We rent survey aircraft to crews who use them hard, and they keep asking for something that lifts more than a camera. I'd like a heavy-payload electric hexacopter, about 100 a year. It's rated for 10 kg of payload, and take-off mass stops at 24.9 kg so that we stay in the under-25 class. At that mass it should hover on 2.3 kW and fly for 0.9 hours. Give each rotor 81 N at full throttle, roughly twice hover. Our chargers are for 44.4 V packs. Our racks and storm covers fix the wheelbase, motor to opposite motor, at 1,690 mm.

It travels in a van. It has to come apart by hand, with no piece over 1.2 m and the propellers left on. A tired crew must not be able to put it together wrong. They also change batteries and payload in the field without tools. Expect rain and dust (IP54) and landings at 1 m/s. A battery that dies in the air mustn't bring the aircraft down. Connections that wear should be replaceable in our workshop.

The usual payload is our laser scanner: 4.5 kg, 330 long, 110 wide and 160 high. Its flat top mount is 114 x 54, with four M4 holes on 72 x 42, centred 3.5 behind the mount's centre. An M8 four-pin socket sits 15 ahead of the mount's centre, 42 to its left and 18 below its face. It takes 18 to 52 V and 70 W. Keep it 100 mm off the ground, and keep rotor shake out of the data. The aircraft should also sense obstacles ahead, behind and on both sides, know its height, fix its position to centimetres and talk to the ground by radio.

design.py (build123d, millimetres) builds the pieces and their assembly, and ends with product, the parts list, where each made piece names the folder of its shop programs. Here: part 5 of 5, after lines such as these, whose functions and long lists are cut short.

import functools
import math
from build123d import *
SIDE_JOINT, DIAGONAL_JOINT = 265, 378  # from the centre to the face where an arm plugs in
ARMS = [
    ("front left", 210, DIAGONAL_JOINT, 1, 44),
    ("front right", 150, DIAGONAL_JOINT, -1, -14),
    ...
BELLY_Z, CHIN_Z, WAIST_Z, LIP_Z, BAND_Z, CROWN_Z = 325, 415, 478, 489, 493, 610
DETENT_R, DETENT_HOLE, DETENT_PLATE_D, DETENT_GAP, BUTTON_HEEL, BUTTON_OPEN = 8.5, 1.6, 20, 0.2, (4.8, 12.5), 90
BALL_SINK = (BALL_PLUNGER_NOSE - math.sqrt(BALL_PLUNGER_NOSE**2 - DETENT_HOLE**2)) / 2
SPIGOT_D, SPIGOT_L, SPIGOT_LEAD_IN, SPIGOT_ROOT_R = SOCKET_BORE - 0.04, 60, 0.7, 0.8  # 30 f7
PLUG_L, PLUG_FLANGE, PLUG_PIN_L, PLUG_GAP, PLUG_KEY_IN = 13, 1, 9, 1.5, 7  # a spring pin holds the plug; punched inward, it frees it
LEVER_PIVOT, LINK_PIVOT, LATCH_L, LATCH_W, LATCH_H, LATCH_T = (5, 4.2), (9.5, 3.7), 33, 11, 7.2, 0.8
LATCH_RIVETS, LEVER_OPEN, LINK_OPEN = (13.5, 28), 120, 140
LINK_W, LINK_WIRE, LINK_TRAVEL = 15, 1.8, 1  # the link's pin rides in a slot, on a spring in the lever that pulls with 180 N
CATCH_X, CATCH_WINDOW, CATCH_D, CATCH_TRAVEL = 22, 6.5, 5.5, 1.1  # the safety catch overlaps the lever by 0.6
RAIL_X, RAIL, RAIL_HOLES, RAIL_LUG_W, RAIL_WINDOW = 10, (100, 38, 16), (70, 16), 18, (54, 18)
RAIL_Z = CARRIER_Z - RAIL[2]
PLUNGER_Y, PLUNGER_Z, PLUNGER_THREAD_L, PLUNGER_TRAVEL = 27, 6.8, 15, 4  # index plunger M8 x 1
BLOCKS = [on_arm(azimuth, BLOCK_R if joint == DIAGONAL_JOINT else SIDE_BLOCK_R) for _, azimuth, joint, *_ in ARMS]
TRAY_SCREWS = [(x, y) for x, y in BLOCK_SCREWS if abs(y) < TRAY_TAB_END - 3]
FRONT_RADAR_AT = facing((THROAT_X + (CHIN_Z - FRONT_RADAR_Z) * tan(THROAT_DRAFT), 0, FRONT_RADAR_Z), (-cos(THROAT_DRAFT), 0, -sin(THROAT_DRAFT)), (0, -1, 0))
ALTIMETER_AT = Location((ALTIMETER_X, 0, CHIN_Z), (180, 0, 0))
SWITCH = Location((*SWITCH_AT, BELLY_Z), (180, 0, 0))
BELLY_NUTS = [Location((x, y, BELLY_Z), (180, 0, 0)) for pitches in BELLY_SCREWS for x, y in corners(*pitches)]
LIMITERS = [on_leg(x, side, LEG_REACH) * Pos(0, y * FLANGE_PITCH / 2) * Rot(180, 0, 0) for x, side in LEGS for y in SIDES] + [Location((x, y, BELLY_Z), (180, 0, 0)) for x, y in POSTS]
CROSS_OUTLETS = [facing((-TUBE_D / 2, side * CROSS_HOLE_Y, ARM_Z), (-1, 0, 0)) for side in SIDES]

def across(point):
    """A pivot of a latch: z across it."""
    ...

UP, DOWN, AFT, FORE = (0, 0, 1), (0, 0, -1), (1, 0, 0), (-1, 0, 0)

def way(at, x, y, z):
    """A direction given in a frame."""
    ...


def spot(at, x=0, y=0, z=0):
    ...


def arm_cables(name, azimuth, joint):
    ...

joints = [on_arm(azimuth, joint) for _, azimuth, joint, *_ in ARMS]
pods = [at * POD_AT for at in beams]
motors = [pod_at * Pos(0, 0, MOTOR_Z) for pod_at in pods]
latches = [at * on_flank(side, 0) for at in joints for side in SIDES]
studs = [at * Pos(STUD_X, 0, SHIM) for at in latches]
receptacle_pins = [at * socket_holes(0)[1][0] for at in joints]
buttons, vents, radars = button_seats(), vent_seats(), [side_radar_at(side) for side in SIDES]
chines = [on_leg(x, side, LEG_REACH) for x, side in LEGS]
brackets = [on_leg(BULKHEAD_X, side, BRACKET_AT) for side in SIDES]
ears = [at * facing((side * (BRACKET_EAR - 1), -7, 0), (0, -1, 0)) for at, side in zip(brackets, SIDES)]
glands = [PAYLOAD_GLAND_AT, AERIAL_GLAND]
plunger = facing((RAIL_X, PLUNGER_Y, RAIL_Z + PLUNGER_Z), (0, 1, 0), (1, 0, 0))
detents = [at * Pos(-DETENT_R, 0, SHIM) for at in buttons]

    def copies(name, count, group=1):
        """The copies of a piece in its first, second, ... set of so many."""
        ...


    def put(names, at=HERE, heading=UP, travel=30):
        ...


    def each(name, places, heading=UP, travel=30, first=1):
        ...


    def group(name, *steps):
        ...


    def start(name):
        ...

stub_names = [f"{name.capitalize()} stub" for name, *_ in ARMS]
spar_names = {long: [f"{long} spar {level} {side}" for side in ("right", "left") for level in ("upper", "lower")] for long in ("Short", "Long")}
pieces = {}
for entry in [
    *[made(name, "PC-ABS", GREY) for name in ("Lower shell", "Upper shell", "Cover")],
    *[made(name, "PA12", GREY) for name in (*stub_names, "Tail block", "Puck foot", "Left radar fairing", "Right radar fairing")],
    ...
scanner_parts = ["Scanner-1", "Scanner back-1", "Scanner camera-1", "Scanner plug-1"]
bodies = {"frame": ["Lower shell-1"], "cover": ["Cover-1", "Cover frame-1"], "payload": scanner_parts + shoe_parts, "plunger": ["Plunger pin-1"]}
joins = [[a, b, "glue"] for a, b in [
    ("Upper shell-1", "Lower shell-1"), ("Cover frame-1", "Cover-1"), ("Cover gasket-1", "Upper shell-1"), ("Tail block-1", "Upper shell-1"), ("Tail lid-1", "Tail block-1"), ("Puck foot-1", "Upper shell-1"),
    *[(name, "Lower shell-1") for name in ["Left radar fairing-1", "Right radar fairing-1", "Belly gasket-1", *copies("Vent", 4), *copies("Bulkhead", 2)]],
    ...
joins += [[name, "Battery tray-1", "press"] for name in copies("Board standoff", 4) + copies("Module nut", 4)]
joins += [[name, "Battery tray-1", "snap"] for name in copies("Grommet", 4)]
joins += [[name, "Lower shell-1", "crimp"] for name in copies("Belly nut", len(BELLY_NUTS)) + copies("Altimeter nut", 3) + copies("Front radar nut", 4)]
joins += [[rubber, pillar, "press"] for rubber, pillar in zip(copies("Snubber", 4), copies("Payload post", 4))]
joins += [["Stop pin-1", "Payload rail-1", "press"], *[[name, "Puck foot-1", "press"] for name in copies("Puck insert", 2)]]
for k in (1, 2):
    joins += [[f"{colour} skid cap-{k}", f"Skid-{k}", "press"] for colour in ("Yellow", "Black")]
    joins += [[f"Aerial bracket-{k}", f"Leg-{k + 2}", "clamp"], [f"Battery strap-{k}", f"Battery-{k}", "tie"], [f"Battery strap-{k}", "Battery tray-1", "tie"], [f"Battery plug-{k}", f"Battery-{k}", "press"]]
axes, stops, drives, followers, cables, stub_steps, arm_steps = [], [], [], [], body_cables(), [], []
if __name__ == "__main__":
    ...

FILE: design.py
    for k, ((name, azimuth, joint, spin, _), at, pod_at) in enumerate(zip(ARMS, joints, pods), 1):
        right, left = (f"Short arm {side}-{k}" if joint == DIAGONAL_JOINT else f"Long arm {side}-{k - 4}" for side in ("right", "left"))
        socket, ring = f"Socket tube-{k}" if joint == DIAGONAL_JOINT else "Cross tube-1", f"Yellow collar-{k}" if k < 3 else f"Black collar-{k - 2}"
        fairing, propeller = f"{stub_names[k - 1]}-1", f"{'Anticlockwise' if spin > 0 else 'Clockwise'} propeller-{(k + 1) // 2}"
        pair = {part: copies(part, 2, k) for part in ("Latch base", "Stud insert", "Lid post", "Post screw", "Lid screw", "Controller screw", "Motor bearing outer ring", "Motor bearing inner ring")}
        fixed, turning = [f"Motor base-{k}", f"Motor stator-{k}", *pair["Motor bearing outer ring"]], [f"Motor bell-{k}", *pair["Motor bearing inner ring"]]
        spars = [f"{spar}-{k}" for spar in spar_names["Short"]] if joint == DIAGONAL_JOINT else [f"{spar}-{k - 4}" for spar in spar_names["Long"]]
        rivets = [f"Collar rivet-{k}", *copies("Latch rivet", 4, k)]
        bodies[f"{name} arm"] = [right, left, *spars, ring, *fixed, *rivets, *copies("Motor screw", 4, k), *[f"{part}-{k}" for part in ("Key pin", "Code pin", "Arm seal", "Arm plug", "Plug pin", "Motor seat", "Pod lid", "Speed controller")]]
        bodies[f"{name} arm"] += [copy for part in ("Latch base", "Lid post", "Post screw", "Lid screw", "Controller screw") for copy in pair[part]]
        bodies[f"{name} rotor"] = [*turning, propeller, f"Propeller clamp-{k}", *copies("Propeller screw", 4, k)]
        glued = [(fairing, "Lower shell-1"), (fairing, "Upper shell-1"), (fairing, socket), (socket, f"Socket block-{k}"), (f"Receptacle seat-{k}", socket), (right, left), *zip(spars, (right, right, left, left))]
        joins += [[a, b, "glue"] for a, b in glued + [(half, other) for half in (right, left) for other in (ring, f"Motor seat-{k}")]]
        joins += [[f"{pin} pin-{k}", seat_name, "press"] for pin, seat_name in (("Key", ring), ("Code", ring), ("Plug", ring), ("Plug", f"Arm plug-{k}"), ("Receptacle", socket), ("Block", f"Socket block-{k}"))]
        joins += [[f"{pin}-{k}", f"Socket block-{k}", "press"] for pin in ("Block dowel", "Block diamond pin")]
        joins += [[copy, fairing, "press"] for copy in [*pair["Stud insert"], f"Stub insert-{k}"]]  # the knurled inserts are set hot
        joins += [[copy, ring, "crimp"] for copy in rivets] + [[copy, pair["Latch base"][j // 2], "crimp"] for j, copy in enumerate(rivets[1:])]
        unlatched = {f"{name} latch {letter} {part}": value for letter in "AB" for part, value in (("catch", CATCH_TRAVEL), ("lever", LEVER_OPEN), ("link.turn", LINK_OPEN))}
        axes.append({"name": f"{name} arm", "type": "slide", "on": "frame", "moves": f"{name} arm", "at": spot(at), "axis": way(at, *AFT), "range": [0, SPIGOT_L + PLUG_FLANGE + PLUG_PIN_L], "comes_out": True, "after": unlatched, "holds_by": [f"Latch link-{2 * k}", f"Hook stud-{2 * k}"]})
        axes.append({"name": f"{name} rotor", "type": "hinge", "on": f"{name} arm", "moves": f"{name} rotor", "at": spot(motors[k - 1]), "axis": way(pod_at, *UP)})
        stops.append({"joint": f"{name} arm", "at": 0, "between": [ring, fairing]})
        # Direct drive: 0.095 N m an ampere, so 21 A without end and 35 A for a minute; 2750 rpm.
        drives.append({"joint": f"{name} rotor", "by": [f"Motor stator-{k}", f"Motor bell-{k}"], "rated": 2.0, "peak": 3.3, "speed": 16500, "brake": False})
        latch_steps = []
        for j, letter in enumerate("AB", 2 * k - 1):
            flank, (catch, lever, link) = latches[j - 1], (f"{name} latch {letter} {part}" for part in ("catch", "lever", "link"))
            bodies[catch], bodies[lever], bodies[link] = [f"Latch catch-{j}"], [f"Latch lever-{j}"], [f"Latch link-{j}"]
            axes += [
                {"name": catch, "type": "slide", "on": f"{name} arm", "moves": catch, "at": spot(flank, CATCH_X), "axis": way(flank, *FORE), "range": [0, CATCH_TRAVEL], "holds_by": [f"Latch catch-{j}", f"Latch base-{j}"]},
                {"name": lever, "type": "hinge", "on": f"{name} arm", "moves": lever, "at": spot(flank * across(LEVER_PIVOT)), "axis": way(flank, 0, -1, 0), "range": [0, LEVER_OPEN], "after": {catch: CATCH_TRAVEL}, "holds_by": [f"Latch catch-{j}", f"Latch lever-{j}"]},
                {"name": link, "type": "turn-slide", "on": lever, "moves": link, "at": spot(flank * across(LINK_PIVOT)), "axis": way(flank, *AFT), "about": way(flank, 0, 1, 0), "range": {"slide": [-LINK_TRAVEL, LINK_TRAVEL], "turn": [0, LINK_OPEN]}},
            ]
            stops.append({"joint": lever, "at": 0, "between": [f"Latch lever-{j}", ring]})
            followers += [{"joint": f"{link}.turn", "between": [f"Latch link-{j}", fairing], "pushed": True}, {"joint": f"{link}.slide", "between": [f"Latch link-{j}", f"Hook stud-{j}"], "toward": 1}]
            latch_steps.append({"put": [f"Latch {part}-{j}" for part in ("base", "lever", "link", "catch")], "path": [list(way(flank, -3, 0, 0)), list(way(flank, 0, 0, 20))]})
            latch_steps.append({**put(copies("Latch rivet", 2, j), flank, UP, 10), "aside": {f"Latch lever-{j}": list(way(flank, 0, 0, 20)), f"Latch catch-{j}": list(way(flank, -CATCH_TRAVEL, 0, 0))}})
        cables += arm_cables(name, azimuth, joint)
        sides = slice(2 * k - 2, 2 * k)
        stub_steps += [put(fairing, at, AFT, 200), *each("Stud insert", studs[sides], first=2 * k - 1), *each("Hook stud", studs[sides], first=2 * k - 1), put(f"Stub insert-{k}"), put(f"Stub screw-{k}")]
        stub_steps += [put(f"Arm receptacle-{k}", at, AFT, 100), put(copies("Receptacle screw", 2, k), at, AFT, 100)]
        arm_steps += [
            group(f"{name} lid", start(f"Pod lid-{k}"), put(f"Speed controller-{k}", pod_at), put(pair["Controller screw"], pod_at, DOWN)),
            group(f"{name} left half", start(left), put(spars[2:], at, (0, -1, 0))),
            group(
                f"{name} arm", start(right), put(spars[:2], at, (0, 1, 0)), put(f"Motor seat-{k}", at, (0, 1, 0), 70), put(f"@{name} left half", at, (0, 1, 0), 70), put(ring, at, FORE, 40), put(rivets[0]),
                put([f"Key pin-{k}", f"Code pin-{k}"], at, FORE, 80), put(f"Arm seal-{k}", at, FORE, 80), put(f"Arm plug-{k}", at, FORE), put(f"Plug pin-{k}", at, (0, 1, 0)),
                put(pair["Lid post"], pod_at, DOWN, 70), put(pair["Post screw"], pod_at), put(fixed + turning, pod_at), put(copies("Motor screw", 4, k), pod_at, DOWN, 70),
                put(f"@{name} lid", pod_at, DOWN), put(pair["Lid screw"], pod_at, DOWN),
            ),
            put(f"@{name} arm", at, AFT, 90), *latch_steps,
            put(propeller, pod_at), put(f"Propeller clamp-{k}", pod_at), put(copies("Propeller screw", 4, k), pod_at),
        ]
    for k, at in enumerate(buttons, 1):
        bodies[f"button {k}"], bodies[f"ball {k}"] = [f"Turn button-{k}", f"Detent body-{k}"], [f"Detent ball-{k}"]
        axes.append({"name": f"button {k}", "type": "hinge", "on": "frame", "moves": f"button {k}", "at": spot(at), "axis": way(at, *UP), "holds_by": [f"Detent ball-{k}", f"Detent plate-{k}"]})
        axes.append({"name": f"ball {k}", "type": "slide", "on": f"button {k}", "moves": f"ball {k}", "at": spot(detents[k - 1]), "axis": way(at, *UP), "range": [0, round(DETENT_GAP + BALL_SINK, 2)]})
        followers.append({"joint": f"ball {k}", "between": [f"Detent ball-{k}", f"Detent plate-{k}"], "toward": -1})
    # Shut, the cover is pressed against the four buttons by its gasket; it is in the hand only once they are turned aside
    axes += [
        {"name": "cover", "type": "slide", "on": "frame", "moves": "cover", "at": [0, 0, CROWN_Z], "axis": UP, "range": [0, 80], "comes_out": True, "after": {f"button {k}": BUTTON_OPEN for k in (1, 2, 3, 4)}, "holds_by": "hand"},
        {"name": "plunger", "type": "slide", "on": "frame", "moves": "plunger", "at": spot(plunger), "axis": way(plunger, *UP), "range": [0, PLUNGER_TRAVEL], "holds_by": ["Plunger pin-1", "Plunger body-1"]},
        {"name": "payload", "type": "slide", "on": "frame", "moves": "payload", "at": [RAIL_X, 0, RAIL_Z], "axis": AFT, "range": [0, RAIL[0] + 5], "comes_out": True, "after": {"plunger": PLUNGER_TRAVEL}, "holds_by": ["Plunger pin-1", "Payload shoe-1"]},
    ]
    stops.append({"joint": "payload", "at": 0, "between": ["Payload shoe-1", "Stop pin-1"]})

    order = [
        start("Lower shell-1"),
        put(copies("Front radar nut", 4), FRONT_RADAR_AT),
        put(copies("Altimeter nut", 3), ALTIMETER_AT), put("Altimeter-1", ALTIMETER_AT), put(copies("Altimeter screw", 3), ALTIMETER_AT),
        put("Payload gland-1", glands[0]), put("Aerial gland-1", glands[1]), put("Payload gland nut-1", glands[0], DOWN), put("Aerial gland nut-1", glands[1], DOWN),
        put("Power switch-1", SWITCH), put("Switch nut-1", SWITCH, DOWN), *each("Vent", vents), put(copies("Belly nut", len(BELLY_NUTS)), heading=DOWN), put("Belly gasket-1", heading=DOWN),
    ]
    for k, (hand, at) in enumerate(zip(("Left", "Right"), radars), 1):
        order += [group(f"{hand} radar", start(f"{hand} radar fairing-1"), put(f"Radar-{k}", at), put(copies("Side radar screw", 2, k), at, DOWN, 70)), put(f"@{hand} radar", at, UP, 70)]
    order += [
        group("top plate", start("Top plate-1"), put(copies("Damper", 4)), put(copies("Damper screw", 4), heading=DOWN)),
        # The side blocks are threaded on the cross tube before any plate holds them; the dowels set all six before a screw is tight
        group("cross tube", start("Cross tube-1"), *each("Socket block", BLOCKS[4:], AFT, 200, first=5), *each("Block pin", BLOCKS[4:], (0, 1, 0), 10, first=5), *each("Tube bush", CROSS_OUTLETS, travel=10)),
        group(
            "frame", start("Battery tray-1"), put(copies("Board standoff", 4)), put(copies("Module nut", 4), heading=DOWN),
            put(copies("Grommet", 4)),  # folded into their holes, where they spring open
            put(["Satellite receiver-1", "Radio-1"], travel=70), put(copies("Module screw", 4), travel=70), put(copies("Bulkhead", 2), heading=DOWN), put(copies("Pack saddle", 2), travel=70), put(copies("Bulkhead screw", 6), travel=70),
            put("Lower plate-1"), put(copies("Socket block", 4)), put("@cross tube"), put(copies("Block dowel", 6)), put(copies("Block diamond pin", 6)), put("@top plate"), put(copies("Top plate screw", 24)),
            put(copies("Tab washer", len(TRAY_SCREWS)), heading=DOWN), put(copies("Lower plate screw", 24), heading=DOWN),
            *each("Socket tube", joints[:4], AFT, 50), *each("Block pin", BLOCKS[:4], (0, 1, 0), 10), *each("Receptacle seat", joints, AFT, 100), *each("Receptacle pin", receptacle_pins),
            *[put(copies("Tube spar", 2, k), at, (0, 1, 0)) for k, at in enumerate(BLOCKS[:4], 1)], put(copies("Ring spar", 2)), put(copies("Ring spar", 2, 2), heading=DOWN),
        ),
        put("@frame", travel=200), *each("Limiter ring", LIMITERS), *each("Leg socket", chines, DOWN), *[put(copies("Socket screw", 2, k), at, DOWN, 60) for k, at in enumerate(chines, 1)],
        put("Power board-1", heading=DOWN, travel=80), put(copies("Board screw", 4), heading=DOWN, travel=80), put("Belly lid-1", heading=DOWN), put(copies("Belly screw", len(BELLY_NUTS)), heading=DOWN),
        group("tail", start("Tail block-1"), put("Tail radar-1", heading=DOWN, travel=90), put(copies("Tail radar screw", 2)), put("Tail lid-1")),
        group("puck", start("Puck foot-1"), put(copies("Puck insert", 2))),
        group("upper shell", start("Upper shell-1"), *each("Button nut", buttons, DOWN), put("Cover gasket-1", travel=60), put("@tail", travel=110), put("@puck", travel=60)),
        put("@upper shell", travel=60), put("Compass puck-1"), put(copies("Puck screw", 2), travel=40),
        put("Front radar-1", FRONT_RADAR_AT), put(copies("Front radar screw", 4), FRONT_RADAR_AT),
        put("Flight base-1", travel=80), put("Flight case-1", travel=80), put("Flight board-1", travel=80), put("Flight lid-1", travel=80), put(copies("Flight screw", 4), travel=80),
        *stub_steps, put(copies("Antenna jack", 2)), put(copies("Satellite antenna", 2)),
    ]
    for k, (at, aerial) in enumerate(zip(brackets, ("Long aerial-1", "Short aerial-1")), 1):
        order += [
            group(
                f"gear {k}", start(f"Skid-{k}"), put(f"Skid tee-{k}", heading=FORE, travel=280), put(f"Skid tee-{k + 2}", heading=AFT, travel=280),
                put(f"Yellow skid cap-{k}", heading=FORE, travel=60), put(f"Black skid cap-{k}", heading=AFT, travel=60), put([f"Leg-{k}", f"Leg-{k + 2}"], at, UP, 40),
                put(f"Aerial bracket-{k}", at, UP, 120), put(f"Bracket screw-{k}", ears[k - 1]), put(f"Bracket nut-{k}", ears[k - 1], DOWN), put(f"Antenna jack-{k + 2}", at, DOWN),
            ),
            put(f"@gear {k}", at, DOWN, 50), put(copies("Leg screw", 2, k) + copies("Leg screw", 2, k + 2), at, (0, -1, 0)), put(aerial, at, DOWN, 12),
        ]
    order += [
        group(
            "mount", start("Payload rail-1"), put("Stop pin-1"), put("Payload carrier-1"), put(copies("Rail screw", 4)), put(["Plunger body-1", "Plunger pin-1"], plunger, UP, 22),
            put("Payload connector-1", heading=DOWN), put(copies("Connector screw", 2)),
            *[put([f"Buffer {part}-{k}" for part in ("head", "rubber", "foot")], heading=DOWN) for k in (1, 2, 3, 4)], put(copies("Buffer head nut", 4)),
            put(copies("Snubber", 4), heading=DOWN, travel=40), put(copies("Payload bar", 2), heading=DOWN), put(copies("Buffer foot nut", 4), heading=DOWN), put(copies("Payload post", 4), travel=40),
        ),
        put("@mount", heading=DOWN, travel=60), put(copies("Payload bolt", 4), heading=DOWN, travel=70), *arm_steps,
        put(copies("Battery", 2), travel=220), {"put": copies("Battery strap", 2), "in_place": "threaded"}, put(copies("Battery plug", 2), travel=90),
        group("cover", start("Cover-1"), put("Cover frame-1", heading=DOWN, travel=60)), put("@cover", travel=100),
        *each("Detent plate", buttons), *each("Turn button", buttons), *each("Button brake ring", buttons), *each("Button pivot", buttons),
        *[put([f"Detent body-{k}", f"Detent ball-{k}"], at) for k, at in enumerate(buttons, 1)],
        group(
            "payload", {"put": scanner_parts}, put("Payload shoe-1"), put(copies("Shoe screw", 4)),
            put("Contact block-1"), put(copies("Contact screw", 2), heading=FORE), put("Shoe plug-1"),
        ),
        {**put("@payload", heading=AFT, travel=400), "aside": {"Plunger pin-1": [0, PLUNGER_TRAVEL, 0]}},
    ]

    def spun(turns):
        return {f"{name} rotor": spin * 360 * turns for name, _, _, spin, _ in ARMS}

    product = {
        "name": "Heavy-payload hexacopter, 1690 wheelbase",
        "yearly": 100,
        "pieces": pieces,
        "bodies": bodies,
        "joins": joins,
        "joints": axes,
        "stops": stops,
        "followers": followers,
        "drives": drives,
        "tools": [{"on": "Payload rail-1", "at": [RAIL_X, 0, RAIL_Z], "payload_kg": 10}],
        "balances": True,
        "carries": [{"on": ["Payload rail-1"], "newtons": 100}],
        # Main rail: two fused 12S packs, 44.4 V, 52 A in hover and 150 A at peak, by 8 AWG leads with ring lugs to the power board. Each returns through
        #   an ideal diode of its own, so neither charges the other (the controllers freewheel), and sends its cells' volts and temperature to the
        #   flight board on a serial line of its own, through an optocoupler: no data line crosses the main switch in copper.
        # Start and stop: the power switch in the belly charges the bus through resistors, then closes two banks of transistors in the return;
        #   opened, it cuts all six drives in 0.3 ms. Each bank has its own regulator and carries the aircraft alone. While it is airborne
        #   the flight board holds each bank through an optocoupler, one on each of its leads, whatever becomes of the switch and its lead.
        # Each motor: three phase leads (35 A at peak) from the speed controller in its pod. Each controller: two 14 AWG leads (25 A at peak) from
        #   a 30 A 58 V fuse and XT60 socket, and a signal lead, through the receptacle and plug at the arm's root. There are no brakes or encoders.
        # Throttle: a PWM line of its own from the flight board to each controller; CAN 1, at 250 kbit/s for its 1 m stubs, brings reports and stands in.
        # 5 V rails A and B: two fused regulators on the power board, each by a lead of its own to the flight board, with one CAN bus each.
        # 5 V sensor rail: a third regulator feeds four radars, altimeter and receiver, each by a four-core lead with CAN 2; the compass hangs on the flight board, behind a fuse of its own.
        # 12 V rail: a fourth regulator feeds the radio. Coaxial leads join the antennas to receiver and radio.
        # Payload rail: 44.4 V through a fuse, and CAN 1, to the four sprung pins of the payload connector; from the contact block's pads a lead and plug go to the scanner.
        # Leads wear braided sleeve where they pass the bulkheads and the tray's walls, and are tied to them; sleeves, ties, lugs and the plugs on the boards are left off
        "cables": cables,
        "order": order,
        "show": [{"move": spun(1), "seconds": 1.5}, {"move": spun(5), "seconds": 2, "steady": True}, {"move": spun(13), "seconds": 2.5, "steady": True}],
        # Mass: 24.9 kg at take-off less 10 kg of payload, plus an estimated 4.5 kg for the scanner that is drawn with it.
        "spec": {"grams": 14900 + 4500, "volts": 44.4, "watts": 2300, "ip": 54, "run_hours": 0.9, "loads": [{"on": f"Motor seat-{k}", "newtons": 81, "way": way(at, *UP)} for k, at in enumerate(pods, 1)]},
    }
